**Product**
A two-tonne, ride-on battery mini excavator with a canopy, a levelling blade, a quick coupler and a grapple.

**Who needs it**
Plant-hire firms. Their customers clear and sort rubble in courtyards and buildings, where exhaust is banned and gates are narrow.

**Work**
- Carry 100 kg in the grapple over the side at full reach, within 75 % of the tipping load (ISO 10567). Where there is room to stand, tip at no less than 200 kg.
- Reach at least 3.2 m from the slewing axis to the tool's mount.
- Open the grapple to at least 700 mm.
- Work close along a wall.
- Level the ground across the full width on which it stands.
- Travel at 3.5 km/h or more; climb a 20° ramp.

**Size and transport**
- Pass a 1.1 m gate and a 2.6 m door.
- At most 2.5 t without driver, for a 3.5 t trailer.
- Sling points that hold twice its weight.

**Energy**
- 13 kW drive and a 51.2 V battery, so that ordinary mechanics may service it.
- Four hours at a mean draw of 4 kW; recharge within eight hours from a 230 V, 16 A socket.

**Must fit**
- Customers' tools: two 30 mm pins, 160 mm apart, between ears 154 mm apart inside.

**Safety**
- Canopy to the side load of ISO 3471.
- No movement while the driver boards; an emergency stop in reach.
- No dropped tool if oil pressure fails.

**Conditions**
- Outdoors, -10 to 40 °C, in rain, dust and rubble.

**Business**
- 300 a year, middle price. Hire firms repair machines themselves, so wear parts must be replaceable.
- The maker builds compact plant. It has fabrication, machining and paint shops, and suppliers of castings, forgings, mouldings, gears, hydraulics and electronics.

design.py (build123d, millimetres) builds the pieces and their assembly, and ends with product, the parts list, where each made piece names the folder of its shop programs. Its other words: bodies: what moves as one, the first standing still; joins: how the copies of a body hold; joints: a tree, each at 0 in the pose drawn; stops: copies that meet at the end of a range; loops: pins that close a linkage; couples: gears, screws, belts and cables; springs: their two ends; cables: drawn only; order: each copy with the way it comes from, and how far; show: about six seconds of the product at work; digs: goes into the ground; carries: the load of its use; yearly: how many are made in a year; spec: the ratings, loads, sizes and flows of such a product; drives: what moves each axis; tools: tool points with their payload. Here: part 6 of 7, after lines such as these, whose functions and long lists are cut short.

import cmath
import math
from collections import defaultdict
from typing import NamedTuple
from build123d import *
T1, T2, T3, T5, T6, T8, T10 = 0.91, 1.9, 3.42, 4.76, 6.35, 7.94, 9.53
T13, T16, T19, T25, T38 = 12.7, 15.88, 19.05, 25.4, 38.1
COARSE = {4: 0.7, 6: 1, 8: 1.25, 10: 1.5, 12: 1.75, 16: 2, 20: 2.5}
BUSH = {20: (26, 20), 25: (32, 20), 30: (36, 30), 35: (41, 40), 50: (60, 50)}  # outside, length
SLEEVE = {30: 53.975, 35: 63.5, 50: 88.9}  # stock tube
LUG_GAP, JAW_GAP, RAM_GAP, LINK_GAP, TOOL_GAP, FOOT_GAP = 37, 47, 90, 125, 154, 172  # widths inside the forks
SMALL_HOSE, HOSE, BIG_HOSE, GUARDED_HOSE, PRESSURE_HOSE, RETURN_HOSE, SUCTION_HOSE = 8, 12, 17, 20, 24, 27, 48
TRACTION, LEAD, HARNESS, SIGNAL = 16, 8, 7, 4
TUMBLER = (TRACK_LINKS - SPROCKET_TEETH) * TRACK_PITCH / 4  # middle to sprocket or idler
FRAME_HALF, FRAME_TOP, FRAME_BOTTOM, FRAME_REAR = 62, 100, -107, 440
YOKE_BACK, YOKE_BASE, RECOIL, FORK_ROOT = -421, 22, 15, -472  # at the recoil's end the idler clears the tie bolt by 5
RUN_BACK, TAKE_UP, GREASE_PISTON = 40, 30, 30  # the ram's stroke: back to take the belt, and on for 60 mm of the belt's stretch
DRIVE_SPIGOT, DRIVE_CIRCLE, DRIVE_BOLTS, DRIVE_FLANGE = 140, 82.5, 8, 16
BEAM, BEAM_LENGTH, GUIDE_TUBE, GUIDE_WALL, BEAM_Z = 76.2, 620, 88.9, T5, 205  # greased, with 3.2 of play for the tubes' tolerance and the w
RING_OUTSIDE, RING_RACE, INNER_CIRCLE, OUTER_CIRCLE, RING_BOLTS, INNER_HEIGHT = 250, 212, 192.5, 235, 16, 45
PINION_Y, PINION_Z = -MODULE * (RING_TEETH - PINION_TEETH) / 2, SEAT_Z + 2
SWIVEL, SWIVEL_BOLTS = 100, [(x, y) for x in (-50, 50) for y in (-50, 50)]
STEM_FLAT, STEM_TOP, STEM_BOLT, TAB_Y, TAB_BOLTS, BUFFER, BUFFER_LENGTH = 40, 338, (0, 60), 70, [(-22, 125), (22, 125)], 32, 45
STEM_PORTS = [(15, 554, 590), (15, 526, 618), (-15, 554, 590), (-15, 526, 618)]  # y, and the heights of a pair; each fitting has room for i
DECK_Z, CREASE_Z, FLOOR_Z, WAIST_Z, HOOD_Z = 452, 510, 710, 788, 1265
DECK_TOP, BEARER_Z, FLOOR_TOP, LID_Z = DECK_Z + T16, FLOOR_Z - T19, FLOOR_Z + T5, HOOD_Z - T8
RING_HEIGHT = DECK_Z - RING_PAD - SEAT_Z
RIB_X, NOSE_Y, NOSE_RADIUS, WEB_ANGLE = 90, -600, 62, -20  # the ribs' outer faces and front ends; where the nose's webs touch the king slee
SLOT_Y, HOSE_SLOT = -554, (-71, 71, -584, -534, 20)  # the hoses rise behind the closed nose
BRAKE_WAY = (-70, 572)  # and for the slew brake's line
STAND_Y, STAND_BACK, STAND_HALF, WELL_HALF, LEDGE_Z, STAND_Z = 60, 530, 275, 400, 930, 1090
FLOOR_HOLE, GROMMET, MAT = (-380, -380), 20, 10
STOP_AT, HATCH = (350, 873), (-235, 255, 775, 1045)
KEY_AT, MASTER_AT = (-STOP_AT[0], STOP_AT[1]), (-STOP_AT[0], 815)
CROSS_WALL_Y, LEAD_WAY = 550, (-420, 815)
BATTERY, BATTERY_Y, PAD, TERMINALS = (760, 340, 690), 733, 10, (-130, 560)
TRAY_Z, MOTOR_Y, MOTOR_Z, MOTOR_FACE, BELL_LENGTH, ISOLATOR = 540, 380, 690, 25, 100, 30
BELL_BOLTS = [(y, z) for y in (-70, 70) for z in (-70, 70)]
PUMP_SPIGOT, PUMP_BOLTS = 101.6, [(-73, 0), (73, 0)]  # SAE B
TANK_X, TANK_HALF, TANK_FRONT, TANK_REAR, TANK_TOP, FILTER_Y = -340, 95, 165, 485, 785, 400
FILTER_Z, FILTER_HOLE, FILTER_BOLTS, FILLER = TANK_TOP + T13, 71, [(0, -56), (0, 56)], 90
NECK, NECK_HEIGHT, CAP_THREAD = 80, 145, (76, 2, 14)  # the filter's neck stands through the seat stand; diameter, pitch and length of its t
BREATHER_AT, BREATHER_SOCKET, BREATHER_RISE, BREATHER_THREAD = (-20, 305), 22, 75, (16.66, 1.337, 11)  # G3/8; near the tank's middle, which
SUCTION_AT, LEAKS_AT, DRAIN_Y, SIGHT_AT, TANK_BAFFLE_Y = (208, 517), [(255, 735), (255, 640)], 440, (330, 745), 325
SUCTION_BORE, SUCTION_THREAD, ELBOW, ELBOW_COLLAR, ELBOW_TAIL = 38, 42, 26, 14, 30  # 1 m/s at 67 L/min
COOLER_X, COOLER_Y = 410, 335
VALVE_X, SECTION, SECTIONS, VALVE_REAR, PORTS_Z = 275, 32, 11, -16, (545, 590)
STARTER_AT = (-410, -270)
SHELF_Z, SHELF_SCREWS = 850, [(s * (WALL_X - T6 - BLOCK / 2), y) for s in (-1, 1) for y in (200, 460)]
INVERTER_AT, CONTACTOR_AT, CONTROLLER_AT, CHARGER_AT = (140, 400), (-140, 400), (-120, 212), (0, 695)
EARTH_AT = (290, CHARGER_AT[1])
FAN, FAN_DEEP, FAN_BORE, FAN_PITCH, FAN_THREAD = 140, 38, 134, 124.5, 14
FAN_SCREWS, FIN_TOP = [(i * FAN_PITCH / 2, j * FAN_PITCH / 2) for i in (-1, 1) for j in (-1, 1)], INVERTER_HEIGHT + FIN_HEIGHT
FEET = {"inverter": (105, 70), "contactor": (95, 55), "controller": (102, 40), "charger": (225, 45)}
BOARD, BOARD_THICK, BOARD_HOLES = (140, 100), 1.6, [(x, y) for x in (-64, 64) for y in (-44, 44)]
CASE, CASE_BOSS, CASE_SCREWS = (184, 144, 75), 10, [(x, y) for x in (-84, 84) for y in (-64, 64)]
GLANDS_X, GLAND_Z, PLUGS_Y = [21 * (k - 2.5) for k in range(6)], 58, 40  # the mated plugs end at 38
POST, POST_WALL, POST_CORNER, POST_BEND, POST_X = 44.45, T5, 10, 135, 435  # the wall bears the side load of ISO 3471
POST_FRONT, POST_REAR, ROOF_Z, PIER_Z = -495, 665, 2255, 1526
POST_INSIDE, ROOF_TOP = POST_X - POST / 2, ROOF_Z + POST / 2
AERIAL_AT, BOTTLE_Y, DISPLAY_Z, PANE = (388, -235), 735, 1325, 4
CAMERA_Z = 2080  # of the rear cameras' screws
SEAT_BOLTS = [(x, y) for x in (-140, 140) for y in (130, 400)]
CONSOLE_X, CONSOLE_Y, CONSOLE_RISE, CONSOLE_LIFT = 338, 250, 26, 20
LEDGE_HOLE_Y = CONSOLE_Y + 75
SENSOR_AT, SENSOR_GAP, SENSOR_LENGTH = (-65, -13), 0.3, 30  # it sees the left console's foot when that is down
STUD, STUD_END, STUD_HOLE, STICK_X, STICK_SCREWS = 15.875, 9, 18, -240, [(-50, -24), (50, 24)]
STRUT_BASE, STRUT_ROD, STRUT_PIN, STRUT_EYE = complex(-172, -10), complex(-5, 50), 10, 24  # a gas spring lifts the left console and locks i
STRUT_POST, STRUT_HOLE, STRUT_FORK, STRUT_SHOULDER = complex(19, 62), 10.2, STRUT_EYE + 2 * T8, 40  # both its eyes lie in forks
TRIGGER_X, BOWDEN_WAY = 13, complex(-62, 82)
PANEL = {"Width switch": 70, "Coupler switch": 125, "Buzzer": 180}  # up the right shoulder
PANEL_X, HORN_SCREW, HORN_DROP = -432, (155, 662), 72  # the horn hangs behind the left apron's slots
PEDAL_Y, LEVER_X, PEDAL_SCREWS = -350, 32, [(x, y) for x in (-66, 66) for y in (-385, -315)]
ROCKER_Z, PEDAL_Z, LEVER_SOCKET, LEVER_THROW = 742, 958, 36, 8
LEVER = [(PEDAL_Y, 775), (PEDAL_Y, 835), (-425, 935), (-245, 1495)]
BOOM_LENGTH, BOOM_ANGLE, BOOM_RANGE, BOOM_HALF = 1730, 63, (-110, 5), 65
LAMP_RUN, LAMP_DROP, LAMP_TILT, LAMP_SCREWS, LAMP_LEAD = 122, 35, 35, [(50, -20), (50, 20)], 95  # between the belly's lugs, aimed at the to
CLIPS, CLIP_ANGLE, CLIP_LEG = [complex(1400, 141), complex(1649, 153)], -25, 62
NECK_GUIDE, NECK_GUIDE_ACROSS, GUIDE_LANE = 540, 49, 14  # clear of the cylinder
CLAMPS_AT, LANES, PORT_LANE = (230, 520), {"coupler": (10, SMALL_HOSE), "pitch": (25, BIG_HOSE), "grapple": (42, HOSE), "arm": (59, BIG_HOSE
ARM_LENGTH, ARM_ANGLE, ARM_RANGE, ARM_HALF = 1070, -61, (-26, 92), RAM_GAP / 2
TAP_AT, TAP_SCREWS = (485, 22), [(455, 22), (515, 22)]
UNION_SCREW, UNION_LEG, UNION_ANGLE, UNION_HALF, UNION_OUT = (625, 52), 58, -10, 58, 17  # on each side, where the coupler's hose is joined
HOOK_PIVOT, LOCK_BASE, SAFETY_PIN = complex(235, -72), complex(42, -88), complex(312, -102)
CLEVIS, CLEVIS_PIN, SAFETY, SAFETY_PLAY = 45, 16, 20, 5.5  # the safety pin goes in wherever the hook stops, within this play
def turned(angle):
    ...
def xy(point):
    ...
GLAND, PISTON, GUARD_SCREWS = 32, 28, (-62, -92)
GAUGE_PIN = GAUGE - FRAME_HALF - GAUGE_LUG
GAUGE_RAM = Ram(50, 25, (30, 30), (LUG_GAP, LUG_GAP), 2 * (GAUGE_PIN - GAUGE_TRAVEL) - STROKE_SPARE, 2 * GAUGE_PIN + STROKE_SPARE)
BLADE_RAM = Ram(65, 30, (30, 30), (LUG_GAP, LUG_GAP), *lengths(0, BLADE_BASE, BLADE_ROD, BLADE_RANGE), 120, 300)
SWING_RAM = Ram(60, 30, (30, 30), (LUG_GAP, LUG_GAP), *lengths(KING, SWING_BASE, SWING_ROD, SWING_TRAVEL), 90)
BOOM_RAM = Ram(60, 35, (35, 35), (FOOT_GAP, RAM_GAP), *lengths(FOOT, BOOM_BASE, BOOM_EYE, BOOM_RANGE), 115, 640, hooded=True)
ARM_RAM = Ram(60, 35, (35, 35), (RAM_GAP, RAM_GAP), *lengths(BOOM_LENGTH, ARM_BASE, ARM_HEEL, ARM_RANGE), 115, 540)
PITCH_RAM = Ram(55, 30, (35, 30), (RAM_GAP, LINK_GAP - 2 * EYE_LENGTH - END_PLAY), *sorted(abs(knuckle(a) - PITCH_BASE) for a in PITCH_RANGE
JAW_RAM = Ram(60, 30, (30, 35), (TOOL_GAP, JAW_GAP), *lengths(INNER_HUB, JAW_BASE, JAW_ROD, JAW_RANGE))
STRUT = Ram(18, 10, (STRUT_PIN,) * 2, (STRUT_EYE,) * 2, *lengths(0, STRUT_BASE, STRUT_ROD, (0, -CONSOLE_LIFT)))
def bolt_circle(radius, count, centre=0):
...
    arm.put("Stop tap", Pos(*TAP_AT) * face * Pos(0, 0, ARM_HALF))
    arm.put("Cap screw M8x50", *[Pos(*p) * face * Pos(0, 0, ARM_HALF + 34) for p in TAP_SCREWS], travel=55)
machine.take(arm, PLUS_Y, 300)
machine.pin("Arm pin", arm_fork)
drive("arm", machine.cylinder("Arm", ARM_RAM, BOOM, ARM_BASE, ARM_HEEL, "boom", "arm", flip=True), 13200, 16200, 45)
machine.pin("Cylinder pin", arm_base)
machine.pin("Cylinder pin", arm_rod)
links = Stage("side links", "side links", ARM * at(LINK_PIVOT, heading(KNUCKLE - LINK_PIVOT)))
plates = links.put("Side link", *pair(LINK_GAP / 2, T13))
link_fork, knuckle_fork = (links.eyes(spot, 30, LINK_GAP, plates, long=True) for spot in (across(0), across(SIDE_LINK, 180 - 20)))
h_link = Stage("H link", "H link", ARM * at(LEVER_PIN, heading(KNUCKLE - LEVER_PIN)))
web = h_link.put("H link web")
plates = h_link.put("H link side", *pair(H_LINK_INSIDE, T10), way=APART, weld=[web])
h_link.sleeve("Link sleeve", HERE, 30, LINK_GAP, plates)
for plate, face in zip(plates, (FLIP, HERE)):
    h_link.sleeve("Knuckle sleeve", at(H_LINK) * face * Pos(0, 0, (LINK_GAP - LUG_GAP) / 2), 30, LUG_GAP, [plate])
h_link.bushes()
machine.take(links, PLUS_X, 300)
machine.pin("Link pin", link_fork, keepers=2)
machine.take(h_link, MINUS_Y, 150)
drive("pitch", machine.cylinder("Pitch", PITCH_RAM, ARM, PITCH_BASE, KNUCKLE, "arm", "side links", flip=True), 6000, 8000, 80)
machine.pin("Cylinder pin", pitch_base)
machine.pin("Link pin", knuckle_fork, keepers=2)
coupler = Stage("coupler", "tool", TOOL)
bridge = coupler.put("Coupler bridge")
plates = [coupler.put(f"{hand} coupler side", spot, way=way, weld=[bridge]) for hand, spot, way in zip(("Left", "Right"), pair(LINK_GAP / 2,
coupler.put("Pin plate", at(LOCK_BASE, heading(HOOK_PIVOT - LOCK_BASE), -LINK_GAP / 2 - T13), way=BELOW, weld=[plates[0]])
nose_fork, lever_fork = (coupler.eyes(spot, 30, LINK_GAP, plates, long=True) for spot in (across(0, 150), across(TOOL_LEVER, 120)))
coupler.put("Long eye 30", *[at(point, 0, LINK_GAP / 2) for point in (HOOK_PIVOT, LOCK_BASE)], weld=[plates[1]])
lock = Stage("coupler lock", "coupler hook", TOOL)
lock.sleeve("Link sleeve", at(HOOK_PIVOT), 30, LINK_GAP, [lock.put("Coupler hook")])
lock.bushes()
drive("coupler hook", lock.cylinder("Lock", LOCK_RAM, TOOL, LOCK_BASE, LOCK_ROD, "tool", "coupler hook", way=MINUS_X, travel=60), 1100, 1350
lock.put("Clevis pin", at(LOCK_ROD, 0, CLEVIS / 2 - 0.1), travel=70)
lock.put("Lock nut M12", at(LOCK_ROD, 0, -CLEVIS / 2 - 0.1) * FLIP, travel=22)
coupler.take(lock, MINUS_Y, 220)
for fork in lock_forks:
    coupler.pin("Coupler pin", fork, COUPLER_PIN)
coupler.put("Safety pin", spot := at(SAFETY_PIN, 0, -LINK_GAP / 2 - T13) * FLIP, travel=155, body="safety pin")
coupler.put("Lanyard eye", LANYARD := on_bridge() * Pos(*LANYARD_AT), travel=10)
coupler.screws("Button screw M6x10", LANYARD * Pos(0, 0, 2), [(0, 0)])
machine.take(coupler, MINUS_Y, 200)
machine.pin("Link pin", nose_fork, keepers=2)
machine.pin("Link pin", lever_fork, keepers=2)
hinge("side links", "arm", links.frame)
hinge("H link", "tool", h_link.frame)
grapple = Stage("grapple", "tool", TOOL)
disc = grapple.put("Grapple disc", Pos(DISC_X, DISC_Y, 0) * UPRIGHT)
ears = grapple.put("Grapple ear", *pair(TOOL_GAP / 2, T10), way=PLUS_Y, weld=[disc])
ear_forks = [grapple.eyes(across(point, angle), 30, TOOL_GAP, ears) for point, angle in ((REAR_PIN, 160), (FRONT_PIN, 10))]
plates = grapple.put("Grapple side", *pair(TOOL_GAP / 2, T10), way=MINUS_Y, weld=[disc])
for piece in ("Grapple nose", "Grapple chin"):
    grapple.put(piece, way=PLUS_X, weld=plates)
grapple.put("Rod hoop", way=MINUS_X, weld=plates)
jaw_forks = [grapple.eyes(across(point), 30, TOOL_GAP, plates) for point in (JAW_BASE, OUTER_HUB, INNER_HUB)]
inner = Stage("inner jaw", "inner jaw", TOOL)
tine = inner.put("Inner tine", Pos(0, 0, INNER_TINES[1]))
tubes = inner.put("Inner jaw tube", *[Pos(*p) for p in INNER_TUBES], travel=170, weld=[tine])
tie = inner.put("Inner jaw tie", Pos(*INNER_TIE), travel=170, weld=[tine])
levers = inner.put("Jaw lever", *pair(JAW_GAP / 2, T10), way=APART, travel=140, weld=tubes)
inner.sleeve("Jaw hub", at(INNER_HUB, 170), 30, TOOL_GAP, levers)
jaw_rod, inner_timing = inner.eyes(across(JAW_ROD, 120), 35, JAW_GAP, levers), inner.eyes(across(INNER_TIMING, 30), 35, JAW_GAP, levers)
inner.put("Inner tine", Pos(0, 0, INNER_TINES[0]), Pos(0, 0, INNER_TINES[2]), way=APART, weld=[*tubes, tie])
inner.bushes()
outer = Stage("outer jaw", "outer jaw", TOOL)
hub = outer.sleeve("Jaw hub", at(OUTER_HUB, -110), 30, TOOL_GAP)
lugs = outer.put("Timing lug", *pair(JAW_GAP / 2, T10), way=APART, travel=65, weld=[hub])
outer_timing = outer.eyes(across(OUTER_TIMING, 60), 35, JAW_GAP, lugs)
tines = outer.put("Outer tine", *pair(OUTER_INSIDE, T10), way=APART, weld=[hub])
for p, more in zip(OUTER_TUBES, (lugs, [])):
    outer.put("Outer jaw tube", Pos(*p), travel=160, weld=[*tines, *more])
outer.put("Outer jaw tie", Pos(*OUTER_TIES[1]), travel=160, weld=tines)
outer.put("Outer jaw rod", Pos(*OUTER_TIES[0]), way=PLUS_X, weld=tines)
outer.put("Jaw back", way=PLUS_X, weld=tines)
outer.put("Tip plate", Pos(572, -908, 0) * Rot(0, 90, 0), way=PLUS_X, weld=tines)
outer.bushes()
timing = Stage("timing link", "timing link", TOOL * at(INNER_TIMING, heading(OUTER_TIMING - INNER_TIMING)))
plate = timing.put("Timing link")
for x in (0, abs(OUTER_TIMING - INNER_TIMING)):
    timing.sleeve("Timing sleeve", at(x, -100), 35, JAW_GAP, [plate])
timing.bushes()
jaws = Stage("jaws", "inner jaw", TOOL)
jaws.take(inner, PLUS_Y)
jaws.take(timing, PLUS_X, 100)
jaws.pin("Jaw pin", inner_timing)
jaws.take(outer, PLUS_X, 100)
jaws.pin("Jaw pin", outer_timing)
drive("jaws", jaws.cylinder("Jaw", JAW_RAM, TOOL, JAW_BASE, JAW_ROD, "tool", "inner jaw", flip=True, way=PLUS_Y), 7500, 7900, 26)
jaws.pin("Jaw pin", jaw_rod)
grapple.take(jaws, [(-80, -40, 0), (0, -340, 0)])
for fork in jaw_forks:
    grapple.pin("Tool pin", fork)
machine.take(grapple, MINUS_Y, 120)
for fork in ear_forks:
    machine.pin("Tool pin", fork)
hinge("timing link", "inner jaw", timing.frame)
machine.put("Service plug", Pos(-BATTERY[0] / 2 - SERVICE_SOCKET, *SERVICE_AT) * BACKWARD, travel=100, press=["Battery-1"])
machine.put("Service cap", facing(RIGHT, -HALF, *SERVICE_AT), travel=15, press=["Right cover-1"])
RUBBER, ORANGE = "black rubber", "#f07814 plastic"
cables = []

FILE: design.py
def lay(d, *legs, finish=RUBBER, bend=3.2):
    """A hose or cable through corners, rounded to so many diameters. Each leg is a body, a frame, and corners in it."""
    owners, points = zip(*[(body, (frame * Pos(*p)).position) for body, frame, *corners in legs for p in corners])
    ways = [(b - a).normalized() for a, b in zip(points, points[1:])]
    shares = [0, *[math.tan(math.radians(a.get_angle(b)) / 2) + 1e-6 for a, b in zip(ways, ways[1:])], 0]
    radii = [0, *[(b - a).length / (first + second + 1e-6) for a, b, first, second in zip(points, points[1:], shares, shares[1:])], 0]
    through = []
    for k, (owner, point, share) in enumerate(zip(owners, points, shares)):
        back = min(max(share * bend * d, d), share * radii[k], share * radii[k + 1])
        for way, sign in ((ways[max(k - 1, 0)], -1), (ways[min(k, len(ways) - 1)], 1)):
            if not through or (point + sign * back * way - through[-1][1]).length > d / 2:
                through.append((owner, point + sign * back * way, way))
    cables.append({"d": d, "finish": finish, "through": [[owner, [round(v, 2) for v in point], [round(v, 4) for v in way]] for owner, point, way in through]})


def hang(d, *points, finish=RUBBER):
    """A hose or cord that hangs free. Each point is a body, a frame, a place in it, and the heading there."""
    cables.append({"d": d, "finish": finish, "through": [[body, world(frame, *point), direction(frame, xy(turned(angle)))] for body, frame, point, angle in points]})


def on_deck(*corners):
    return ("upper", HERE, *corners)


def port(name, ram, across, run=70):
    """The last leg of a hose, along a barrel into its port block."""
    return (f"{name.lower()} barrel", rams[name], (ram.port - run, ram.radius + 13, across), (ram.port - 17, ram.radius + 13, across))


def port_side(name, ram, side):
    """The same, into the block's side."""
    return (f"{name.lower()} barrel", rams[name], (ram.port, ram.radius + 10, side * 72), (ram.port, ram.radius + 10, side * (PORT_LANE + 11)))


def port_top(name, ram, across):
    return (f"{name.lower()} barrel", rams[name], (ram.port, ram.radius + 75, across), (ram.port, ram.radius + 21, across))


def from_valve(k, z, y, height):
    return [(VALVE_X, section_y(k), z), (VALVE_X - 40, section_y(k), z), (RIB_X + 45, y, height)]


def to_post(k, z, x, height, riser=8):
    """From a spool through the rib, forward between the ribs at its own height, and up behind the king pin."""
    y = section_y(k) - 55
    return on_deck(*from_valve(k, z, y, height), (x, y, height), (x, SLOT_Y + riser, height), (x, SLOT_Y + riser, FLOOR_Z + 55))


def from_swivel(k, side):
    """Out of one of the five ports on a side of the swivel's body, counted from the rear."""
    way = turned(90 - side * 36 * (k + 0.5))
    return [(*xy(radius * way), 270) for radius in (SWIVEL / 2, SWIVEL / 2 + 35)]


def up_boom(across, *corners):
    """Slack over the swing post, then through the clamps on the boom's back."""
    return [("swing post", SWING_POST, (-125, 935, across), (-25, 935, across), (10, 815, across), (108, 840, across)),
            ("boom", BOOM * on_back(0), (CLAMPS_AT[0] - 40, 13, across), (CLAMPS_AT[1] + 40, 13, across)), ("boom", BOOM, *corners)]


def over_knee(across):
    return [(790, 467, across), (912, 497, across), (1040, 463, across)]


def past_clip(k, across, before, after):
    return [(*xy(CLIPS[k] + run * turned(CLIP_ANGLE)), across) for run in (-before, after)]


def into_arm(across, hole):
    """Out to the inner or outer hole of a guide beside the arm's cylinder, then under the rod's guard, and in a slack bow round the arm's heel."""
    wide = math.copysign(NECK_GUIDE_ACROSS + hole * GUIDE_LANE, across)
    return [*up_boom(across, *over_knee(0.92 * across)), ("boom", BOOM * on_neck(NECK_GUIDE), (-160, 13, 0.92 * across), (-50, 13, wide), (170, 13, wide)),
            ("arm", ARM, (-92, 100, across), (-100, 225, across), (120, 150, across))]

for s, z in zip((-1, 1), PORTS_Z):
    for k, (y, *heights) in enumerate(STEM_PORTS):  # left track, blade, right track and track width, above the swivel
        lay(HOSE if k % 2 else BIG_HOSE, on_deck(*from_valve(k, z, y, heights[s > 0]), (STEM_FLAT, y, heights[s > 0])))
    lay(HOSE, on_deck((VALVE_X, section_y(4), z), (68, section_y(4), z)))
    lay(HOSE, on_deck(*from_valve(5, z, -232, z), (-125, -232, z)), port_top("Swing", SWING_RAM, s * PORT_LANE))

    height = {name: 616 if s > 0 else 544 + 16 * k for k, name in enumerate(LANES)}
    lane = {name: -s * across for name, (across, _) in LANES.items()}
    union = ARM * UNION * Pos(0, UNION_LEG, -s * (ARM_HALF + UNION_OUT))
    lay(SMALL_HOSE, to_post(6, z, -lane["coupler"], height["coupler"]), *into_arm(lane["coupler"], -1), ("arm", ARM, (280, 128, lane["coupler"]), (400, 160, -s * 62)),
        ("arm", union, (-UNION_HALF - 45, 0), (-UNION_HALF, 0)))
    # Past the side link, and in a loop under the arm's nose into the coupler's rear, with 70 mm to spare at full pitch
    hang(SMALL_HOSE, ("arm", union, (UNION_HALF, 0), 0), ("arm", ARM, (830, 40, -s * 92), -50), ("arm", ARM, (910, -112, -s * 15), -12),
         *[("lock barrel", rams["Lock"], (x, y, -s * 12), angle) for x, y, angle in ((-48, 8, 40), (0, 30, 0), (30, 28, 0))])
    lay(BIG_HOSE, to_post(7, z, -lane["pitch"], height["pitch"]), *into_arm(lane["pitch"], 1), port("Pitch", PITCH_RAM, s * PORT_LANE))
    lay(HOSE, to_post(8, z, -lane["grapple"], height["grapple"]), *up_boom(lane["grapple"], *over_knee(lane["grapple"])[:2], (945, 492, -s * 37), (1040, 463, -s * 38), (1242, 353, -s * 38), (1314, 320, -s * 80),
        *past_clip(0, -s * (BOOM_HALF + 13), 50, 18), (1470, 105, -s * 90), (1535, 200, -s * 88), *past_clip(1, -s * (BOOM_HALF + T10 + 13), 30, 50), (1784, 45, -s * 110)), ("arm", ARM, (0, 140, -s * 115), (95, 185, -s * 115), (215, 120, -s * 110), (300, 15, -s * 85), (365, TAP_AT[1], -s * 62), (TAP_AT[0] - 75, TAP_AT[1], -s * 62)), bend=8)
    lay(GUARDED_HOSE, ("arm", ARM, (TAP_AT[0] + 75, TAP_AT[1], -s * 62), (615, TAP_AT[1], -s * 62), (675, -95, -s * 80), (789, -152, -s * 100), (955, -158, -s * 120), (1080, -92, -s * 135)),
        ("tool", TOOL, (71, -48, -s * 140), (227, 15, -s * 140), (346, 40, -s * 138), (455, 22, -s * 130), (514, -51, -s * 125), (511, -133, -s * 128), (416, -197, -s * 140), (300, -255, -s * 150)),
        ("jaw barrel", rams["Jaw"], (JAW_RAM.port + 70, JAW_RAM.radius + 45, s * 150), (JAW_RAM.port + 75, JAW_RAM.radius + 22, s * 12), (JAW_RAM.port + 17, JAW_RAM.radius + 14, s * 12)), bend=8)
    lay(BIG_HOSE, to_post(9, z, -lane["arm"], height["arm"]), *up_boom(lane["arm"], over_knee(lane["arm"])[0], (905, 530, -s * 26)), port("Arm", ARM_RAM, s * PORT_LANE))
    # Under the boom's foot, and in a loop inside the swing post up into the port block's end; the loop straightens as the boom is lowered
    lay(BIG_HOSE, to_post(10, z, s * 49, 585 if s > 0 else 527, -18), ("swing post", SWING_POST, *[(*p, -s * 49) for p in ((-116, 895), (-26, 895), (24, 780), (190, 768))], (162, 666, -s * 38), (216, 620, -s * 24)),
        port("Boom", BOOM_RAM, -s * PORT_LANE, 47))

    for k, (d, x, up) in enumerate(((BIG_HOSE, 72, -14), (BIG_HOSE, 100, 14), (SMALL_HOSE, 125, 38))):  # below the swivel: a travel motor's two lines and its leak line
        lay(d, ("frame", HERE, *from_swivel(k, s), (s * x, 135, 270), (s * x, 400 - 30 * k, 270)),
            (f"{HAND[s]} side", TRACK[s], (385 - 20 * k, up, -s * 220), (385 - 20 * k, up, -s * 115), (TUMBLER - (63 if k < 2 else 46), up, -s * 115)))
    lay(HOSE, ("frame", HERE, *from_swivel(4, s), (s * 85, -135, 270), (s * 85, -350, 270), (s * 85, -470, 195)), port_side("Blade", BLADE_RAM, s))
    lay(SMALL_HOSE, ("frame", HERE, *from_swivel(3, s), *[(-70, -52, 236), (90, -52, 236)] * (s < 0), (135, -s * 7 - 32, 256)),
        ("left side", HERE, *[(GAUGE_PIN - GAUGE_RAM.port - s * 8, -GAUGE_RAM.radius - 8, z) for z in (260 - 5 * s, BEAM_Z + PORT_LANE + 11)]))

lay(1.5, ("tool", TOOL * LANYARD, (6, 0, 1), (22, 0, 1)), ("tool", TOOL, (335, -20, -55), (345, -45, -88), (345, -85, -92), (335, -128, -88)),
    ("safety pin", TOOL * at(SAFETY_PIN, 0, -LINK_GAP / 2 - T13), (0, -13, -8)), finish="steel", bend=12)  # lanyard

PUMP_X = MOTOR_FACE - BELL_LENGTH - 130
lay(SUCTION_HOSE, on_deck((PUMP_X, SUCTION_AT[0] + ELBOW + ELBOW_TAIL, SUCTION_AT[1]), (PUMP_X, MOTOR_Y, SUCTION_AT[1]), (PUMP_X, MOTOR_Y, MOTOR_Z - 58)))  # moulded to its bend
lay(PRESSURE_HOSE, on_deck((PUMP_X, MOTOR_Y - 58, MOTOR_Z), (PUMP_X, 190, MOTOR_Z), (315, 190, 600), (315, 95, 570), (315, 28, 570)))
lay(RETURN_HOSE, on_deck((395, 28, 550), (395, 70, 550), (COOLER_X, 140, 530), (COOLER_X, COOLER_Y - 150, 530)))
lay(RETURN_HOSE, on_deck((COOLER_X, COOLER_Y - 150, 765), (COOLER_X, 98, 765), (270, 98, 765), (215, 150, 775), (-130, 160, 790), (-205, 240, FILTER_Z + 26), (-205, FILTER_Y, FILTER_Z + 26), (TANK_X + 55, FILTER_Y, FILTER_Z + 26)))
lay(SMALL_HOSE, on_deck((355, 28, 595), (355, 150, 595), (300, 165, 650), (-160, 165, 735), (-160, MOTOR_Y - 25, MOTOR_Z + 75)))  # load sensing
lay(SMALL_HOSE, on_deck((VALVE_X + 14, 5, 572), (230, 5, 572), (150, 5, 572), (120, *BRAKE_WAY), (55, *BRAKE_WAY), (34, PINION_Y + 34, 572)))  # release of the slew brake
lay(HOSE, on_deck((-140, MOTOR_Y - 48, MOTOR_Z + 30), (-140, *LEAKS_AT[0]), (TANK_X + TANK_HALF + 12, *LEAKS_AT[0])))  # leak lines of pump and swivel
lay(SMALL_HOSE, on_deck((-SWIVEL / 2, 0, 600), (-150, 0, 600), (-150, 20, LEAKS_AT[1][1]), (-170, *LEAKS_AT[1]), (TANK_X + TANK_HALF + 12, *LEAKS_AT[1])))


def onto_pole(side):
    return [(STARTER_AT[0], STARTER_AT[1] + side * 60, z) for z in (675, DECK_TOP + 174)]


(KEY_X, KEY_Z), (MASTER_X, MASTER_Z), KEY_Y = KEY_AT, MASTER_AT, STAND_Y + 48
SHELF_TOP, BATTERY_TOP, TERMINAL_Y = SHELF_Z + T3, DECK_TOP + PAD + BATTERY[2], BATTERY_Y - BATTERY[1] / 2 - 12
for s in HAND:
    lay(TRACTION, on_deck((s * 35 - 130, TERMINAL_Y, 1038), (s * 35 - 130, 420, 1038), (s * 35 - 130, 420, SHELF_TOP + 110)), finish=ORANGE)
    lay(TRACTION, on_deck((-57, 400 + s * 25, 905), (47, 400 + s * 25, 905)), finish=ORANGE)
    lay(LEAD, on_deck((-213, 676 + s * 8, 1330), (-300, 676 + s * 8, 1330), (-300, 676 + s * 8, BATTERY_TOP)), finish=ORANGE)
    lay(LEAD, on_deck((-213, 650, 1350 - s * 6), (s * 6 - 282, 635, 1350 - s * 6), (s * 6 - 282, 635, 1215 - s * 6), (s * 6 - 420, 620, 1215 - s * 6), *[(s * 6 + LEAD_WAY[0], y, LEAD_WAY[1]) for y in (600, 230 if s > 0 else 135)],
                      *([(MASTER_X - 5, 170, MASTER_Z), (MASTER_X - 5, KEY_Y, MASTER_Z)] if s > 0 else [(s * 6 - 420, 135, 675), *onto_pole(s)])))
lay(LEAD, on_deck((MASTER_X + 5, KEY_Y, MASTER_Z), (MASTER_X + 5, 140, MASTER_Z), (MASTER_X + 5, 140, 675), *onto_pole(1)))
for x in (MOTOR_FACE + 132, MOTOR_FACE + 160, MOTOR_FACE + 188):
    lay(TRACTION, on_deck((x, 318, 900), (x, 255, 900), (x, 255, MOTOR_Z + 90)), finish=ORANGE)
lay(HARNESS, on_deck((110, 318, 900), (110, 250, 900), (110, 250, 760), (MOTOR_FACE + 110, 250, 760)))
lay(SIGNAL, ("upper", HEAT_SINK, (FAN / 2, 40, 20), (112, 40, 20), (112, 40, -70), (FEET["inverter"][0] - 12, 40, -70)))


def gland(k, side):
    """Up from a plug on the board, and out through the front or the rear of the controller."""
    corners = (PLUGS_Y, CASE_BOSS + 3 + BOARD_THICK), (PLUGS_Y, GLAND_Z), (102, GLAND_Z)
    return [(CONTROLLER_AT[0] + GLANDS_X[k], CONTROLLER_AT[1] + side * out, SHELF_TOP + z) for out, z in corners]


def under_floor(k, x):
    return [*gland(k, -1), (x, 100, 770), (x, 130, 730), (x, 130, 672)]


def to_pole(side):
    y = STARTER_AT[1] + side * 60
    return [(-350, y, 660), (-368, y, DECK_TOP + 171), (STARTER_AT[0] + 8, y, DECK_TOP + 171)]


SUPPLY, STICKS, SWITCHES, SAFETIES = (-178, 100, 860), (-36, 308, 880), (-370, 215, 885), (290, 150, 880)  # where a cable parts into its leads
lay(HARNESS, on_deck(*gland(0, -1), SUPPLY))
lay(SIGNAL, on_deck(SUPPLY, *under_floor(0, -178)[3:], (-178, 40, 665), *to_pole(-1)))
lay(SIGNAL, on_deck((KEY_X - 5, KEY_Y, KEY_Z), (KEY_X - 5, 122, KEY_Z), (MASTER_X - 5, 122, MASTER_Z + 6), (MASTER_X - 5, KEY_Y, MASTER_Z + 6)))
lay(SIGNAL, on_deck(SUPPLY, (-185, 100, 835), (-230, 100, KEY_Z), (-310, 135, KEY_Z), (KEY_X + 5, 135, KEY_Z), (KEY_X + 5, KEY_Y, KEY_Z)))
lay(3, ("upper", SENSOR, (0, 0, SENSOR_GAP + SENSOR_LENGTH), (0, 0, 46)),
    on_deck((288, 290, 945), (315, LEDGE_HOLE_Y, 965), (CONSOLE_X - 2, LEDGE_HOLE_Y, 965), (CONSOLE_X - 2, LEDGE_HOLE_Y, 895), (325, 180, 890), SAFETIES))
lay(SIGNAL, on_deck((-213, 692, 1315), (-285, 692, 1315), (-285, 692, BATTERY_TOP)))
lay(SIGNAL, on_deck((213, EARTH_AT[1], 1300), (255, EARTH_AT[1], 1300), (262, EARTH_AT[1], HOOD_Z + 3), (EARTH_AT[0] - 8, EARTH_AT[1], HOOD_Z + 3)), finish="#9cc020 plastic")
for s in HAND:
    console = ("left console" if s > 0 else "upper", RAISED[s], (STICK_X, 340, 0), (STICK_X, 250, 0), (-170, 239, 12), (-110, 239, 12), (-75, 239, 0), (20, 239, 0))
    lay(SIGNAL, console, on_deck((s * CONSOLE_X, LEDGE_HOLE_Y + 75 * (s > 0), 1120), (s * CONSOLE_X, LEDGE_HOLE_Y, 1010), (s * CONSOLE_X, LEDGE_HOLE_Y, 900), (s * 260 - 20, 304, 880), STICKS))
lay(HARNESS, on_deck(*gland(5, 1), STICKS))
lay(SIGNAL, ("upper", RAISED[-1] * DOZER, (0, 0, T8), (0, 0, -16), (0, -12, -24)), ("upper", RAISED[-1], (-140, 239, 12)))
lay(HARNESS, on_deck(*gland(0, 1), (-260, 310, 900), SWITCHES))
for run in PANEL.values():
    lay(SIGNAL, on_deck(SWITCHES, (PANEL_X, 215, 885)), ("upper", SHOULDER_TOP.location, (PANEL_X, run, -75), (PANEL_X, run, -48)))
lay(SIGNAL, ("left console", RAISED[1] * TRIGGER, (0, 8, 3), (4, 21, -T8 / 2), (-34, 21, -T8 / 2), (-36, 36, 14)),
    ("left console", RAISED[1], (-290, 280, -14), (-250, 200, -14), (-170, 160, 14), (*xy(BOWDEN_WAY - 40), 14), (*xy(BOWDEN_WAY - 16), 0), (*xy(BOWDEN_WAY + 12), 0), (*xy(BOWDEN_WAY + 26), 14)), ("strut rod", rams["Strut"], (STRUT.out - 18, 24, 0), (STRUT.out - 18, 8, 0)))
lay(HARNESS, on_deck(*under_floor(1, -150), (-150, -300, 672), (*FLOOR_HOLE, 672), (*FLOOR_HOLE, 750), (-400, -460, 800), (-400, -460, 1240), (-378, -459, 1280), (-378, -459, DISPLAY_Z - 12)))
lay(HARNESS, on_deck((-150, -200, 672), (-150, -260, 672), (-135, -310, 620), (0, -330, 620), (0, PEDAL_Y, 640), (0, PEDAL_Y, FLOOR_TOP - 45)))
lay(HARNESS, on_deck(*under_floor(2, -120), (-120, -230, 660), (-120, -290, 620), (0, -420, 620), (0, SLOT_Y - 18, 620), (0, SLOT_Y - 18, 830)), ("swing post", SWING_POST, (20, 800, 0)),
    ("boom", BOOM, (10, 52, 0), (80, 55, 0), (150, 95, 0), (915, 420, 0)), ("boom", BOOM * LAMP, (LAMP_LEAD, 0, -70), (LAMP_LEAD, 0, 22), (50, 0, 14), (22, 0, 19)))
lay(HARNESS, on_deck(*gland(3, -1), (-105, 100, 800), (0, 125, 735), (300, 138, 670), (375, 90, 660), (375, 15, 660), (375, 15, DECK_TOP + 140)))
lay(HARNESS, on_deck(*gland(4, -1), (-60, 90, 890), (200, 100, 880), SAFETIES))
lay(HARNESS, on_deck(SAFETIES, (STOP_AT[0], 160, STOP_AT[1]), (STOP_AT[0], KEY_Y, STOP_AT[1])))
lay(HARNESS, on_deck(*under_floor(5, 200), (200, -420, 672), (HORN_SCREW[0], -440, HORN_SCREW[1] - HORN_DROP)), ("upper", HORN, (0, -HORN_DROP, 47)))
lay(HARNESS, on_deck(*gland(1, 1)[:2], (CONTROLLER_AT[0] + GLANDS_X[1], 333, SHELF_TOP + GLAND_Z)))
lay(HARNESS, on_deck(*gland(3, 1), (-100, 318, 940), (0, 318, 940), (15, 360, 930), (47, 360, 930)))
lay(HARNESS, on_deck(*gland(2, 1), (-130, 315, 1020), (-130, TERMINAL_Y, 1020)))
lay(HARNESS, on_deck(*gland(4, 1), (-60, 322, 926), (20, 295, 900), (65, 225, 880), (65, 215, 805), (290, 205, 795), (360, COOLER_Y, 815), (360, COOLER_Y, DECK_TOP + 305)))
lay(SIGNAL, on_deck((65, 217, 820), (65, 215, 790), (-160, 300, 810), (-160, MOTOR_Y, 810), (-160, MOTOR_Y, MOTOR_Z + 90)))
lay(SIGNAL, on_deck((65, 217, 820), (65, 215, 790), (-120, 215, 840), (TANK_X, 180, 840), (TANK_X, FILTER_Y - 40, FILTER_Z + 38)))
for s in HAND:  # from the rear cameras, under the roof's bars and down the right front post
    x = -404 if s > 0 else -399
    lay(3, on_deck(*[(s * out, POST_REAR + POST / 2 + 36, CAMERA_Z - 38) for out in (413, 399)], (s * 399, 625, 2110), *[(399, 625, 2156), (-404, 625, 2156)] * (s > 0),
                   (x, 560, 2226), (x, -325, 2226), (x, -380, 2080), (x, -470, 1420), (x + 21, -454, 1370), (x + 21, -454, DISPLAY_Z + 12)))
lay(3, on_deck((*AERIAL_AT, ROOF_TOP - 14), (*AERIAL_AT, ROOF_TOP - 32), (340, -160, ROOF_TOP - 8), (-400, -160, ROOF_TOP - 8), (-404, -330, ROOF_Z - 20), (-404, -385, 2080), (-404, -475, 1420), (-378, -459, 1370), (-378, -459, DISPLAY_Z + 12)))


# ================================================================ what is made and what is bought

S235, S355, DC01 = "mild steel S235", "structural steel S355", "steel DC01"
PIN_STEEL, WEAR_PLATE = "alloy steel 42CrMo4", "wear steel 450 HB"
GREY, CHARCOAL, BLACK, BLUE, ZINC = "#454b50 paint", "#26282d paint", "#1c1d1f paint", "#9fc6ee paint", "zinc steel"
TRAVEL_DRIVE = "self-shifting two-speed hydraulic travel motor with planetary gearbox 37:1, brake valve and face seals"
SLEW_RING = "four-point ball slewing bearing 500 x 333, module 4, 85 inner teeth, sealed, with grease nipple"
SLEW_MOTOR = "orbital hydraulic motor 250 cm3 with spring brake, relief valves 147 bar, splined shaft 6 x 26 x 32"
DRIVE_MOTOR = "permanent-magnet motor 48 V 13 kW 2400 rpm with resolver and thermistor"
PUMP = "load-sensing piston pump 28 cm3 245 bar, SAE B, with power limiter and pressure sensor"
JOYSTICK = "two-axis joystick 12 V, CAN, spring-centred, with thumb roller and button"
TRAVEL_UNIT = "twin travel pedal unit 12 V, CAN, spring-centred"
BLADE_LEVER = "single-axis lever 12 V, CAN, spring-centred"
GAS_SPRING = "rigid locking gas spring 10 x 22, 450 N, holds 6 kN"
LOCK_CYLINDER = "hydraulic coupler cylinder 32 x 20 x 34 with check valve, 245 bar"
SWIVEL_JOINT = "hydraulic swivel joint, 9 ports, 245 bar"
RELIEF = 24.5  # MPa
STANDARDS = {"Bolt": "ISO4017", "Cap screw": "ISO4762", "Button screw": "ISO7380", "Set screw": "ISO4026", "Lock nut": "ISO7040", "Thin nut": "ISO4035", "Washer": "ISO7089"}


def made(material, finish):
    return {"material": material, "finish": finish}


def bought(name, finish, grams, threads=(), **more):
    return {"bought": name, "finish": finish, "grams": grams, **({"threads": list(threads)} if threads else {}), **more}


def thread(male, d, pitch, start, end):
    return {"male": male, "d": d, "pitch": pitch, "from": list(start), "to": list(end)}


def tapped(d, plane, depth, centres):
    return [thread(False, d, COARSE[d], world(plane.location, *c, 0), world(plane.location, *c, -depth)) for c in centres]


def bought_ram(ram, finish, grams, rod=False):
    threads = tapped(8, FRONT_VIEW.offset(ram.radius + 4), 18, [(x, 0) for x in GUARD_SCREWS]) if rod and ram.guard else ()
    return bought(f"hydraulic cylinder {ram.bore} x {ram.rod} x {ram.out - ram.shut:.0f}, 245 bar, sealed and greased steel bushes in its eyes", finish, grams, threads)


def bought_bush(d):
    outside, length = BUSH[d]
    grams = round(0.0064 * (outside**2 - d**2) * length)
    if d in SLEEVE:
        return bought(f"steel bush {d} x {outside} x {length}, case-hardened 58 HRC, with grease grooves", "blackened steel", grams, material="case-hardening steel 16MnCr5")
    return bought(f"bronze bush ISO 4379 {d} x {outside} x {length}, with oil groove", "brass", grams, material="phosphor bronze")


def bought_seal(kind, d, outside, width):
    return bought(f"{kind} {d} x {outside} x {width}, steel-cased", "black rubber", round(0.003 * (outside**2 - d**2) * width), material="rubber NBR")


def bought_weld_nut(d):
    square, height = WELD_NUT[d]
    return bought(f"square weld nut DIN 928 M{d}", "steel", round(0.006 * square**2 * height), tapped(d, level(height), height, [(0, 0)]))


def bought_shoulder_screw(d, length, grams):
    size, thread_length = SHOULDER[d][3:]
    return bought(f"shoulder screw ISO 7379 {d} x {length}, 12.9, hardened and ground", "blackened steel", grams, [thread(True, size, COARSE[size], (0, 0, -length), (0, 0, -length - thread_length))])


PANEL_THREAD = thread(True, 22, 1.5, (0, 0, 0), (0, 0, -14))
pieces = {
    "Eye 30": made(S355, GREY),
    "Eye 35": made(S355, GREY),
    "Eye 50": made(S355, GREY),
    "Long eye 30": made(S355, GREY),
    "Long eye 35": made(S355, GREY),
    "Short sleeve": made(S355, GREY),
    "Knuckle sleeve": made(S355, GREY),
    "Timing sleeve": made(S355, GREY),
    "Link sleeve": made(S355, GREY),
    "Jaw hub": made(S355, GREY),
    "Arm sleeve": made(S355, GREY),
    "Foot sleeve": made(S355, GREY),
    "King sleeve": made(S355, GREY),
    "Short pin": made(PIN_STEEL, ZINC),
    "Swing pin": made(PIN_STEEL, ZINC),
    "Link pin": made(PIN_STEEL, ZINC),
    "Coupler pin": made(PIN_STEEL, ZINC),
    "Tool pin": made(PIN_STEEL, ZINC),
    "Jaw pin": made(PIN_STEEL, ZINC),
    "Cylinder pin": made(PIN_STEEL, ZINC),
    "Arm pin": made(PIN_STEEL, ZINC),
    "Foot pin": made(PIN_STEEL, ZINC),
    "King pin": made(PIN_STEEL, ZINC),
    "Weld block": made(S235, GREY),
    "Centre web": made(S355, GREY),
    "Centre end": made(S355, GREY),
    "Centre top": made(S355, GREY),
    "Beam guide": made(S355, GREY),
    "Guide collar": made(S355, GREY),
    "Stop boss": made(S355, GREY),
    "Stop pin": made(PIN_STEEL, ZINC),
    "Blade pivot lug": made(S355, GREY),
    "Blade cylinder lug": made(S355, GREY),
    "Slew pedestal": made(S355, GREY),
    "Slew seat": made(S355, GREY),
    "Left frame half": made(S355, GREY),
    "Right frame half": made(S355, GREY),
    "Bulkhead": made(S355, GREY),
    "Yoke guide": made(S235, GREY),
    "Track skid": made(S235, GREY),
    "Drive plate": made(S355, GREY),
    "Drive housing": made(S355, GREY),
    "Drive cover": made(S235, GREY),
    "Side beam": made(S355, GREY),
    "Frame baffle": made(S355, GREY),
    "Frame end": made(S355, GREY),
    "Fork tie": made(S355, GREY),
    "Fork rib": made(S355, GREY),
    "Gauge lug": made(S355, GREY),
    "Track roller": made("steel C45", BLACK),
    "Roller shaft": made("steel C45", "steel"),
    "Idler": made("ductile iron", BLACK),
    "Idler axle": made("steel C45", "steel"),
    "Idler yoke": made(S355, BLACK),
    "Recoil spring": made("spring steel", BLACK),
    "Spring seat": made(S355, BLACK),
    "Sprocket": made("steel C45", BLACK),
    "Blade plate": made(S355, GREY),
    "Blade beam": made(S355, GREY),
    "Cutting edge": made(WEAR_PLATE, GREY),
    "Edge rib": made(S355, GREY),
    "Blade arm": made(S355, GREY),
    "Blade rod lug": made(S355, GREY),
    "Blade wing": made(S355, GREY),
    "Wing tongue": made(S355, GREY),
    "Wing edge": made(WEAR_PLATE, GREY),
    "Wing rib": made(S355, GREY),
    "Blade wear strip": made(WEAR_PLATE, GREY),
    "Wing wear strip": made(WEAR_PLATE, GREY),
    "Deck": made(S355, GREY),
    "Ring pad": made(S355, GREY),
    "Deck rib": made(S355, GREY),
    "Nose web": made(S355, GREY),
    "Nose plate": made(S355, GREY),
    "Front bearer": made(S355, GREY),
    "Rear bearer": made(S355, GREY),
    "Side wall": made(S355, GREY),
    "Left side wall": made(S355, GREY),
    "Cross wall": made(S355, GREY),
    "Cooler duct": made(S235, GREY),
    "Duct collar": made(S235, GREY),
    "Swing anchor": made(S355, GREY),
    "Anchor web": made(S355, GREY),
    "Motor tray": made(S235, GREY),
    "Hood top": made(S355, CHARCOAL),
    "Pier pad": made(S355, GREY),
    "Left skirt": made(S235, GREY),
    "Right skirt": made(S235, GREY),
    "Skirt door": made(DC01, GREY),
    "Left apron": made(S235, GREY),
    "Right apron": made(S235, GREY),
    "Torque tab": made(S235, GREY),
    "Slew pinion": made("case-hardening steel 16MnCr5", "steel"),
    "Counterweight": made("cast iron", GREY),
    "Battery pad": made("rubber NR", "black rubber"),
    "Tank bottom": made(S235, BLACK),
    "Tank top": made(S235, BLACK),
    "Tank end": made(S235, BLACK),
    "Tank baffle": made(S235, "steel"),
    "Filter flange": made(S235, BLACK),
    "Cover flange": made(S235, BLACK),
    "Tank gasket": made("rubber NBR", "black rubber"),
    "Tank cover": made(S235, BLACK),
    "Shelf": made(S235, BLACK),
    "Fan shroud": made(DC01, BLACK),
    "Controller board": made("FR4", "green"),
    "Floor plate": made(S235, CHARCOAL),
    "Floor strip": made(S235, CHARCOAL),
    "Floor ledge": made(S235, CHARCOAL),
    "Floor mat": made("rubber NR", "black rubber"),
    "Step sill": made(S235, CHARCOAL),
    "Stand top": made(S355, CHARCOAL),
    "Stand front": made(S235, CHARCOAL),
    "Stand back": made(S235, CHARCOAL),
    "Stand hatch": made(DC01, CHARCOAL),
    "Well side": made(S235, CHARCOAL),
    "Left shoulder": made(DC01, CHARCOAL),
    "Right shoulder": made(DC01, CHARCOAL),
    "Left cover": made(DC01, BLUE),
    "Right cover": made(DC01, BLUE),
    "Rear hood": made(DC01, BLUE),
    "Charger hood": made(DC01, CHARCOAL),
    "Console bracket": made(S235, CHARCOAL),
    "Strut lug": made(S235, CHARCOAL),
    "Strut cheek": made(S235, BLACK),
    "Strut post": made(S235, BLACK),
    "Left console frame": made(S235, BLACK),
    "Right console frame": made(S235, BLACK),
    "Console stud": made(S235, BLACK),
    "Stick plate": made(S235, BLACK),
    "Lever plate": made(S235, BLACK),
    "Left shell": made("ASA", "#d4d3cd plastic"),
    "Right shell": made("ASA", "#d4d3cd plastic"),
    "Travel lever": made(S355, GREY),
    "Left pedal": made(S355, GREY),
    "Right pedal": made(S355, GREY),
    "Canopy foot": made(S355, GREY),
    "Canopy hoop": made(S355, GREY),
    "Kick plate": made(S235, GREY),
    "Cross bar": made(S355, GREY),
    "Roof bar": made(S355, GREY),
    "Roof": made(DC01, GREY),
    "Visor gusset": made(S235, GREY),
    "Lifting eye": made(S355, GREY),
    "Pier strap": made(S235, GREY),
    "Pier front": made(S235, GREY),
    "Pier side": made(S235, GREY),
    "Pier foot": made(S355, GREY),
    "Front handrail": made(S355, GREY),
    "Rear handrail": made(S355, GREY),
    "Type plate": made("aluminium 5052-H32", "aluminium"),
    "Load chart": made("aluminium 5052-H32", "aluminium"),
    "Skylight": made("PC", "clear"),
    "Post back": made(S355, GREY),
    "Post lug": made(S355, GREY),
    "Post side": made(S355, GREY),
    "Post shelf": made(S355, GREY),
    "Swing lever": made(S355, GREY),
    "Left boom side": made(S355, GREY),
    "Right boom side": made(S355, GREY),
    "Boom belly": made(S355, GREY),
    "Belly strap": made(S355, GREY),
    "Boom back": made(S355, GREY),
    "Boom baffle": made(S355, GREY),
    "Foot cheek": made(S355, GREY),
    "Tip cheek": made(S355, GREY),
    "Belly lug": made(S355, GREY),
    "Back lug": made(S355, GREY),
    "Arm side": made(S355, GREY),
    "Arm belly": made(S355, GREY),
    "Arm back": made(S355, GREY),
    "Heel plate": made(S355, GREY),
    "Heel tie": made(S235, GREY),
    "Side link": made(S355, GREY),
    "H link side": made(S355, GREY),
    "H link web": made(S355, GREY),
    "Blade guard": made(S235, GREY),
    "Arm guard": made(S235, GREY),
    "Boom guard": made(S235, GREY),
    "Pitch guard": made(S235, GREY),
    "Left coupler side": made(WEAR_PLATE, GREY),
    "Right coupler side": made(WEAR_PLATE, GREY),
    "Coupler bridge": made(S235, GREY),
    "Pin plate": made(S355, GREY),
    "Coupler hook": made(WEAR_PLATE, GREY),
    "Grapple disc": made(S355, GREY),
    "Grapple ear": made(S355, GREY),
    "Grapple side": made(WEAR_PLATE, GREY),
    "Grapple nose": made(S235, GREY),
    "Grapple chin": made(S355, GREY),
    "Rod hoop": made(S235, GREY),
    "Inner tine": made(WEAR_PLATE, GREY),
    "Inner jaw tube": made(S355, GREY),
    "Inner jaw tie": made(S355, GREY),
    "Jaw lever": made(WEAR_PLATE, GREY),
    "Outer tine": made(WEAR_PLATE, GREY),
    "Outer jaw tube": made(S355, GREY),
    "Outer jaw tie": made(S355, GREY),
    "Outer jaw rod": made(S355, GREY),
    "Jaw back": made(S355, GREY),
    "Tip plate": made(S355, GREY),
    "Timing lug": made(WEAR_PLATE, GREY),
    "Timing link": made(WEAR_PLATE, GREY),
    "Track belt": bought("rubber track belt 230 x 48 x 70 with steel cores", "black rubber", 62000, material="rubber NR"),
    "Travel motor": bought(TRAVEL_DRIVE, BLACK, 13000, tapped(10, level(-FRAME_HALF).reverse(), DRIVE_FLANGE, bolt_circle(DRIVE_CIRCLE, DRIVE_BOLTS))),
    "Travel hub": bought(TRAVEL_DRIVE, BLACK, 10000, tapped(10, level(-T19 / 2), 17, bolt_circle(DRIVE_CIRCLE, DRIVE_BOLTS))),
    "Grease ram": bought(f"grease ram for track tension, {GREASE_PISTON} x {RUN_BACK + TAKE_UP}, with spring rod and filling valve", "steel", 3600, tapped(16, SIDE_VIEW.offset(YOKE_BACK - YOKE_BASE).reverse(), 30, [(0, 0)])),
    "Tie washer": bought("heavy washer DIN 7349 17 x 40 x 6", ZINC, 48),
    "Slew inner ring": bought(SLEW_RING, "steel", 16000),
    "Slew outer ring": bought(SLEW_RING, BLACK, 21000, tapped(12, level(RING_HEIGHT), 30, bolt_circle(OUTER_CIRCLE, RING_BOLTS))),
    "Slew motor": bought(SLEW_MOTOR, BLACK, 15000),
    "Slew shaft": bought(SLEW_MOTOR, "steel", 1300, tapped(10, level(1).reverse(), 26, [(0, 0)])),
    "Pinion washer": bought("shaft end washer 10.5 x 42 x 4", ZINC, 40),
    "Swivel body": bought(SWIVEL_JOINT, BLACK, 8000),
    "Swivel stem": bought(SWIVEL_JOINT, "steel", 9000, tapped(12, STEM_FACE, 24, [STEM_BOLT])),
    "Torque bush": bought("rubber bush 12 x 32 x 45, bonded on a steel tube", "black rubber", 105, material="rubber NBR"),
    "Drop pin": bought("drop pin 13 x 105 with ring", ZINC, 220),
    "Battery": bought("lithium iron phosphate battery 51.2 V 400 Ah with BMS protection, thermistors, fuse, service socket and fork pockets", "#555b60 paint", 215000),
    "Service plug": bought("manual service disconnect 500 A, finger-safe, with lever and interlock", ORANGE, 350),
    "Service cap": bought("rubber blanking plug 130", "black rubber", 140, material="rubber EPDM"),
    "Dowel": bought("spring pin ISO 8752 12 x 36", "blackened steel", 20),
    "Auxiliary battery": bought("sealed lead battery 12 V 20 Ah with fuse and hold-down", "black plastic", 6000),
    "Drive motor": bought(DRIVE_MOTOR, "aluminium", 41400, tapped(10, SIDE_VIEW.reverse(), 15, BELL_BOLTS)),
    "Motor shaft": bought(DRIVE_MOTOR, "steel", 600),
    "Bell housing": bought("bell housing with foot, for SAE B pump", "aluminium", 3200, tapped(12, SIDE_VIEW.offset(-BELL_LENGTH).reverse(), 16, PUMP_BOLTS)),
    "Shaft coupling": bought("flexible jaw coupling 28 keyed, 22 splined", "steel", 1300),
    "Pump": bought(PUMP, BLACK, 15600),
    "Pump shaft": bought(PUMP, "steel", 400),
    "Motor isolator": bought("captive bonded mount 40 x 30, M10 stud and tapped cap", "black rubber", 110, [thread(True, 10, 1.5, (0, 0, 0), (0, 0, -18)), *tapped(10, level(ISOLATOR), 12, [(0, 0)])]),
    "Main valve": bought("sectional valve, 11 spools, 66 L/min 245 bar, load sensing, relief valves, CAN solenoids 12 V, pilot lock 18 W", "#6f7478 paint", 42000),
    "Return filter": bought("tank-top return filter G3/4 with filler neck, gasket and oil thermistor", "aluminium", 1750, [thread(True, *CAP_THREAD[:2], (0, 0, NECK_HEIGHT), (0, 0, NECK_HEIGHT + CAP_THREAD[2]))]),
    "Suction socket": bought("weld elbow M42 x 2 with hose tail 38", "steel", 380, [thread(False, SUCTION_THREAD, 2, (0, 0, 0), (0, 0, ELBOW_COLLAR - 1))]),
    "Suction strainer": bought("suction strainer 90 L/min, 125 micron, M42 x 2", ZINC, 240, [thread(True, SUCTION_THREAD, 2, (0, 0, 0), (0, 0, 15))]),
    "Sight glass": bought("weld socket G1 with screw-in oil sight window", "steel", 110),
    "Leak socket": bought("weld socket G3/8", "steel", 20),
    "Drain socket": bought("weld socket G1/2 with sealed magnetic plug", "steel", 85),
    "Breather socket": bought("long weld socket G3/8 x 75", "steel", 100, [thread(False, *BREATHER_THREAD[:2], (0, 0, BREATHER_RISE), (0, 0, BREATHER_RISE - BREATHER_THREAD[2] - 4))]),
    "Tank breather": bought("tank breather G3/8, 10 micron, 150 L/min, with splash baffle and seal", "black plastic", 25, [thread(True, *BREATHER_THREAD[:2], (0, 0, 0), (0, 0, -BREATHER_THREAD[2]))]),
    "Filler cap": bought("screw cap M76 x 2 with seal, unvented, 10 bar", "black plastic", 90, [thread(False, *CAP_THREAD[:2], (0, 0, 0), (0, 0, CAP_THREAD[2] + 4))]),
    "Neck grommet": bought("rubber grommet 90 x 80", "black rubber", 28, material="rubber NBR"),
    "Port plug": bought("rubber blanking plug 30", "black rubber", 12, material="rubber NBR"),
    "Oil cooler": bought("oil cooler 4 kW with guarded fan 12 V 60 W", "black paint", 6500),
    "Cooler seal": bought("self-adhesive EPDM foam strip 12 x 6", "black rubber", 12, material="foam"),
    "Inverter": bought("motor inverter 48 V 450 A, CAN, with heat sink and an auxiliary output", "aluminium", 6300, tapped(4, level(FIN_TOP), FAN_THREAD, FAN_SCREWS)),
    "Inverter fan": bought("axial fan 140 x 140 x 38, 48 V 24 W, IP68, with guard", "black plastic", 520),
    "Contactor box": bought("contactor box 48 V 500 A with fuse and precharge, coil 12 V", "black plastic", 3200),
    "Charger": bought("charger 230 V 3.3 kW with mains fuse, inlet, CAN and 12 V 40 A converter, sealed", "aluminium", 9000),

    "Earth terminal": bought("ring terminal M8 with toothed washer", ZINC, 2),
    "Controller case": bought("die-cast enclosure 184 x 144 x 75 with two split cable entries, IP66", "aluminium", 820, tapped(4, level(CASE_BOSS + 3), 10, BOARD_HOLES) + tapped(4, level(CASE[2]), 12, CASE_SCREWS)),
    "Controller lid": bought("lid of die-cast enclosure, with gasket", "aluminium", 210),
    "Seat": bought("suspension seat with headrest, armrests and belt", "#1d1e21 plastic", 22000, tapped(8, Plane.XY.reverse(), 20, [(x, -y) for x, y in SEAT_BOLTS])),
    "Joystick base": bought(JOYSTICK, "black plastic", 450),
    "Joystick": bought(JOYSTICK, "black rubber", 350),
    "Grommet": bought("rubber grommet 20 x 8", "black rubber", 4, material="rubber EPDM"),
    "Pipe clip": bought("pipe clip 13 with strap", ZINC, 70),
    "Lock grip": bought("push-on grip for flat lever 18 x 8", "#f08c1a plastic", 60, material="TPE"),
    "Release trigger": bought("squeeze release for a locking gas spring, with Bowden cable", "black plastic", 70),
    "Strut barrel": bought(GAS_SPRING, BLACK, 190),
    "Strut rod": bought(GAS_SPRING, "chrome", 90),
    "Strut screw": bought_shoulder_screw(STRUT_PIN, STRUT_SHOULDER, 39),
    "Pivot bush": bought("flanged plain bush 16 x 18 x 4.5, bronze with PTFE lining", "brass", 4, material="phosphor bronze"),
    "Pivot spacer": bought("hardened spacer sleeve 12 x 16 x 10", "steel", 7),
    "Blade lever base": bought(BLADE_LEVER, "black plastic", 110),
    "Blade lever": bought(BLADE_LEVER, "black plastic", 50),
    "Width switch": bought("selector switch 22 mm, two positions", "black plastic", 60, [PANEL_THREAD]),
    "Coupler switch": bought("push-button switch 22 mm in a guard ring, spring return", "black plastic", 70, [PANEL_THREAD]),
    "Buzzer": bought("buzzer 22 mm 12 V 30 mA, 90 dB", "black plastic", 30, [PANEL_THREAD]),
    "Horn": bought("disc horn 12 V 2 A, 108 dB, with strap", BLACK, 230),
    "Skirt spacer": bought("spacer sleeve 8.4 x 16 x 18.5", ZINC, 21),
    "Post boss": bought("round weld boss M8, 20 x 12", GREY, 25, tapped(8, level(12), 12, [(0, 0)]), material=S235),
    "Rivet": {"bought": "RIVET 3x4.3"},
    "Travel unit": bought(TRAVEL_UNIT, BLACK, 2400),
    "Travel rocker": bought(TRAVEL_UNIT, BLACK, 400, tapped(8, FRONT_VIEW.offset(-20).reverse(), 12, [(0, ROCKER_Z - LEVER[0][1] - LEVER_SOCKET / 2)])),
    "Lever grip": bought("push-on T grip for 19 mm rod", "black rubber", 110, material="rubber NR"),
    "Display": bought("display 5 inch 12 V, CAN, two video inputs, IP66, with arm", "black plastic", 650),
    "Rear camera": bought("video camera 12 V, 150 degrees, IP69K, on a strap", "black plastic", 180),
    "Stop button": bought("emergency stop switch 22 mm, two break contacts 10 A", "#c8202a plastic", 70, [PANEL_THREAD]),
    "Key switch": bought("key switch 22 mm 12 V 30 A", "black plastic", 90, [PANEL_THREAD]),
    "Master switch": bought("master switch 22 mm 12 V 75 A, with removable key", "black plastic", 110, [PANEL_THREAD]),
    "Lock switch": bought("inductive switch M12 x 1, 12 V, PNP 200 mA, 2 mm", "chrome", 20, [thread(True, 12, 1, (0, 0, 0), (0, 0, SENSOR_LENGTH))]),
    "Spring washer": bought("conical spring washer DIN 6796 M12", "blackened steel", 12),
    "Ring nut": bought("ring nut M22 x 1.5", "black plastic", 3, [thread(False, 22, 1.5, (0, 0, 0), (0, 0, 6))]),
    "Skylight tape": bought("double-sided acrylic foam glazing tape 15 x 2.3", "black rubber", 45, material="foam"),
    "Aerial": bought("telematics aerial with M8 stud", "black plastic", 60, [thread(True, 8, 1.25, (0, 0, 0), (0, 0, -14))]),
    "Extinguisher": bought("fire extinguisher 0.7 kg in its bracket", "#d8262c paint", 1500),
    "Work lamp": bought("LED flood lamp 12 V 18 W, 100 degrees, in a swivel stirrup", BLACK, 380),
    "Hose clamp": bought("clamp bar for eight hoses, with steel sleeve", "black plastic", 90),
    "Hose guide": bought("twin hose clamp 18, with steel sleeve", "black plastic", 35),
    "Hose union": bought("hose union G1/4 350 bar on a strap", ZINC, 170),
    "Stop tap": bought("stop valve G3/8 350 bar with quick coupling", ZINC, 1100),
    "Lock barrel": bought(LOCK_CYLINDER, BLACK, 1700),
    "Lock rod": bought(LOCK_CYLINDER, "chrome", 400),
    "Clevis pin": bought_shoulder_screw(CLEVIS_PIN, CLEVIS, 120),
    "Safety pin": bought("screw-in safety pin M20 x 150, 10.9, with knob and nylon patch", "#c8202a paint", 520, [thread(True, SAFETY, COARSE[SAFETY], (0, 0, -LINK_GAP - T13 + 8), (0, 0, -LINK_GAP - 2 * T13))]),
    "Lanyard eye": bought("crimped eye 6.4 x 12 of a steel lanyard", ZINC, 1.3),
    "Gauge barrel": bought_ram(GAUGE_RAM, GREY, 4800),
    "Gauge rod": bought_ram(GAUGE_RAM, "chrome", 2000, rod=True),
    "Blade barrel": bought_ram(BLADE_RAM, GREY, 6500),
    "Blade rod": bought_ram(BLADE_RAM, "chrome", 2000, rod=True),
    "Swing barrel": bought_ram(SWING_RAM, GREY, 7000),
    "Swing rod": bought_ram(SWING_RAM, "chrome", 3200, rod=True),
    "Boom barrel": bought_ram(BOOM_RAM, GREY, 8500),
    "Boom rod": bought_ram(BOOM_RAM, "chrome", 5800, rod=True),
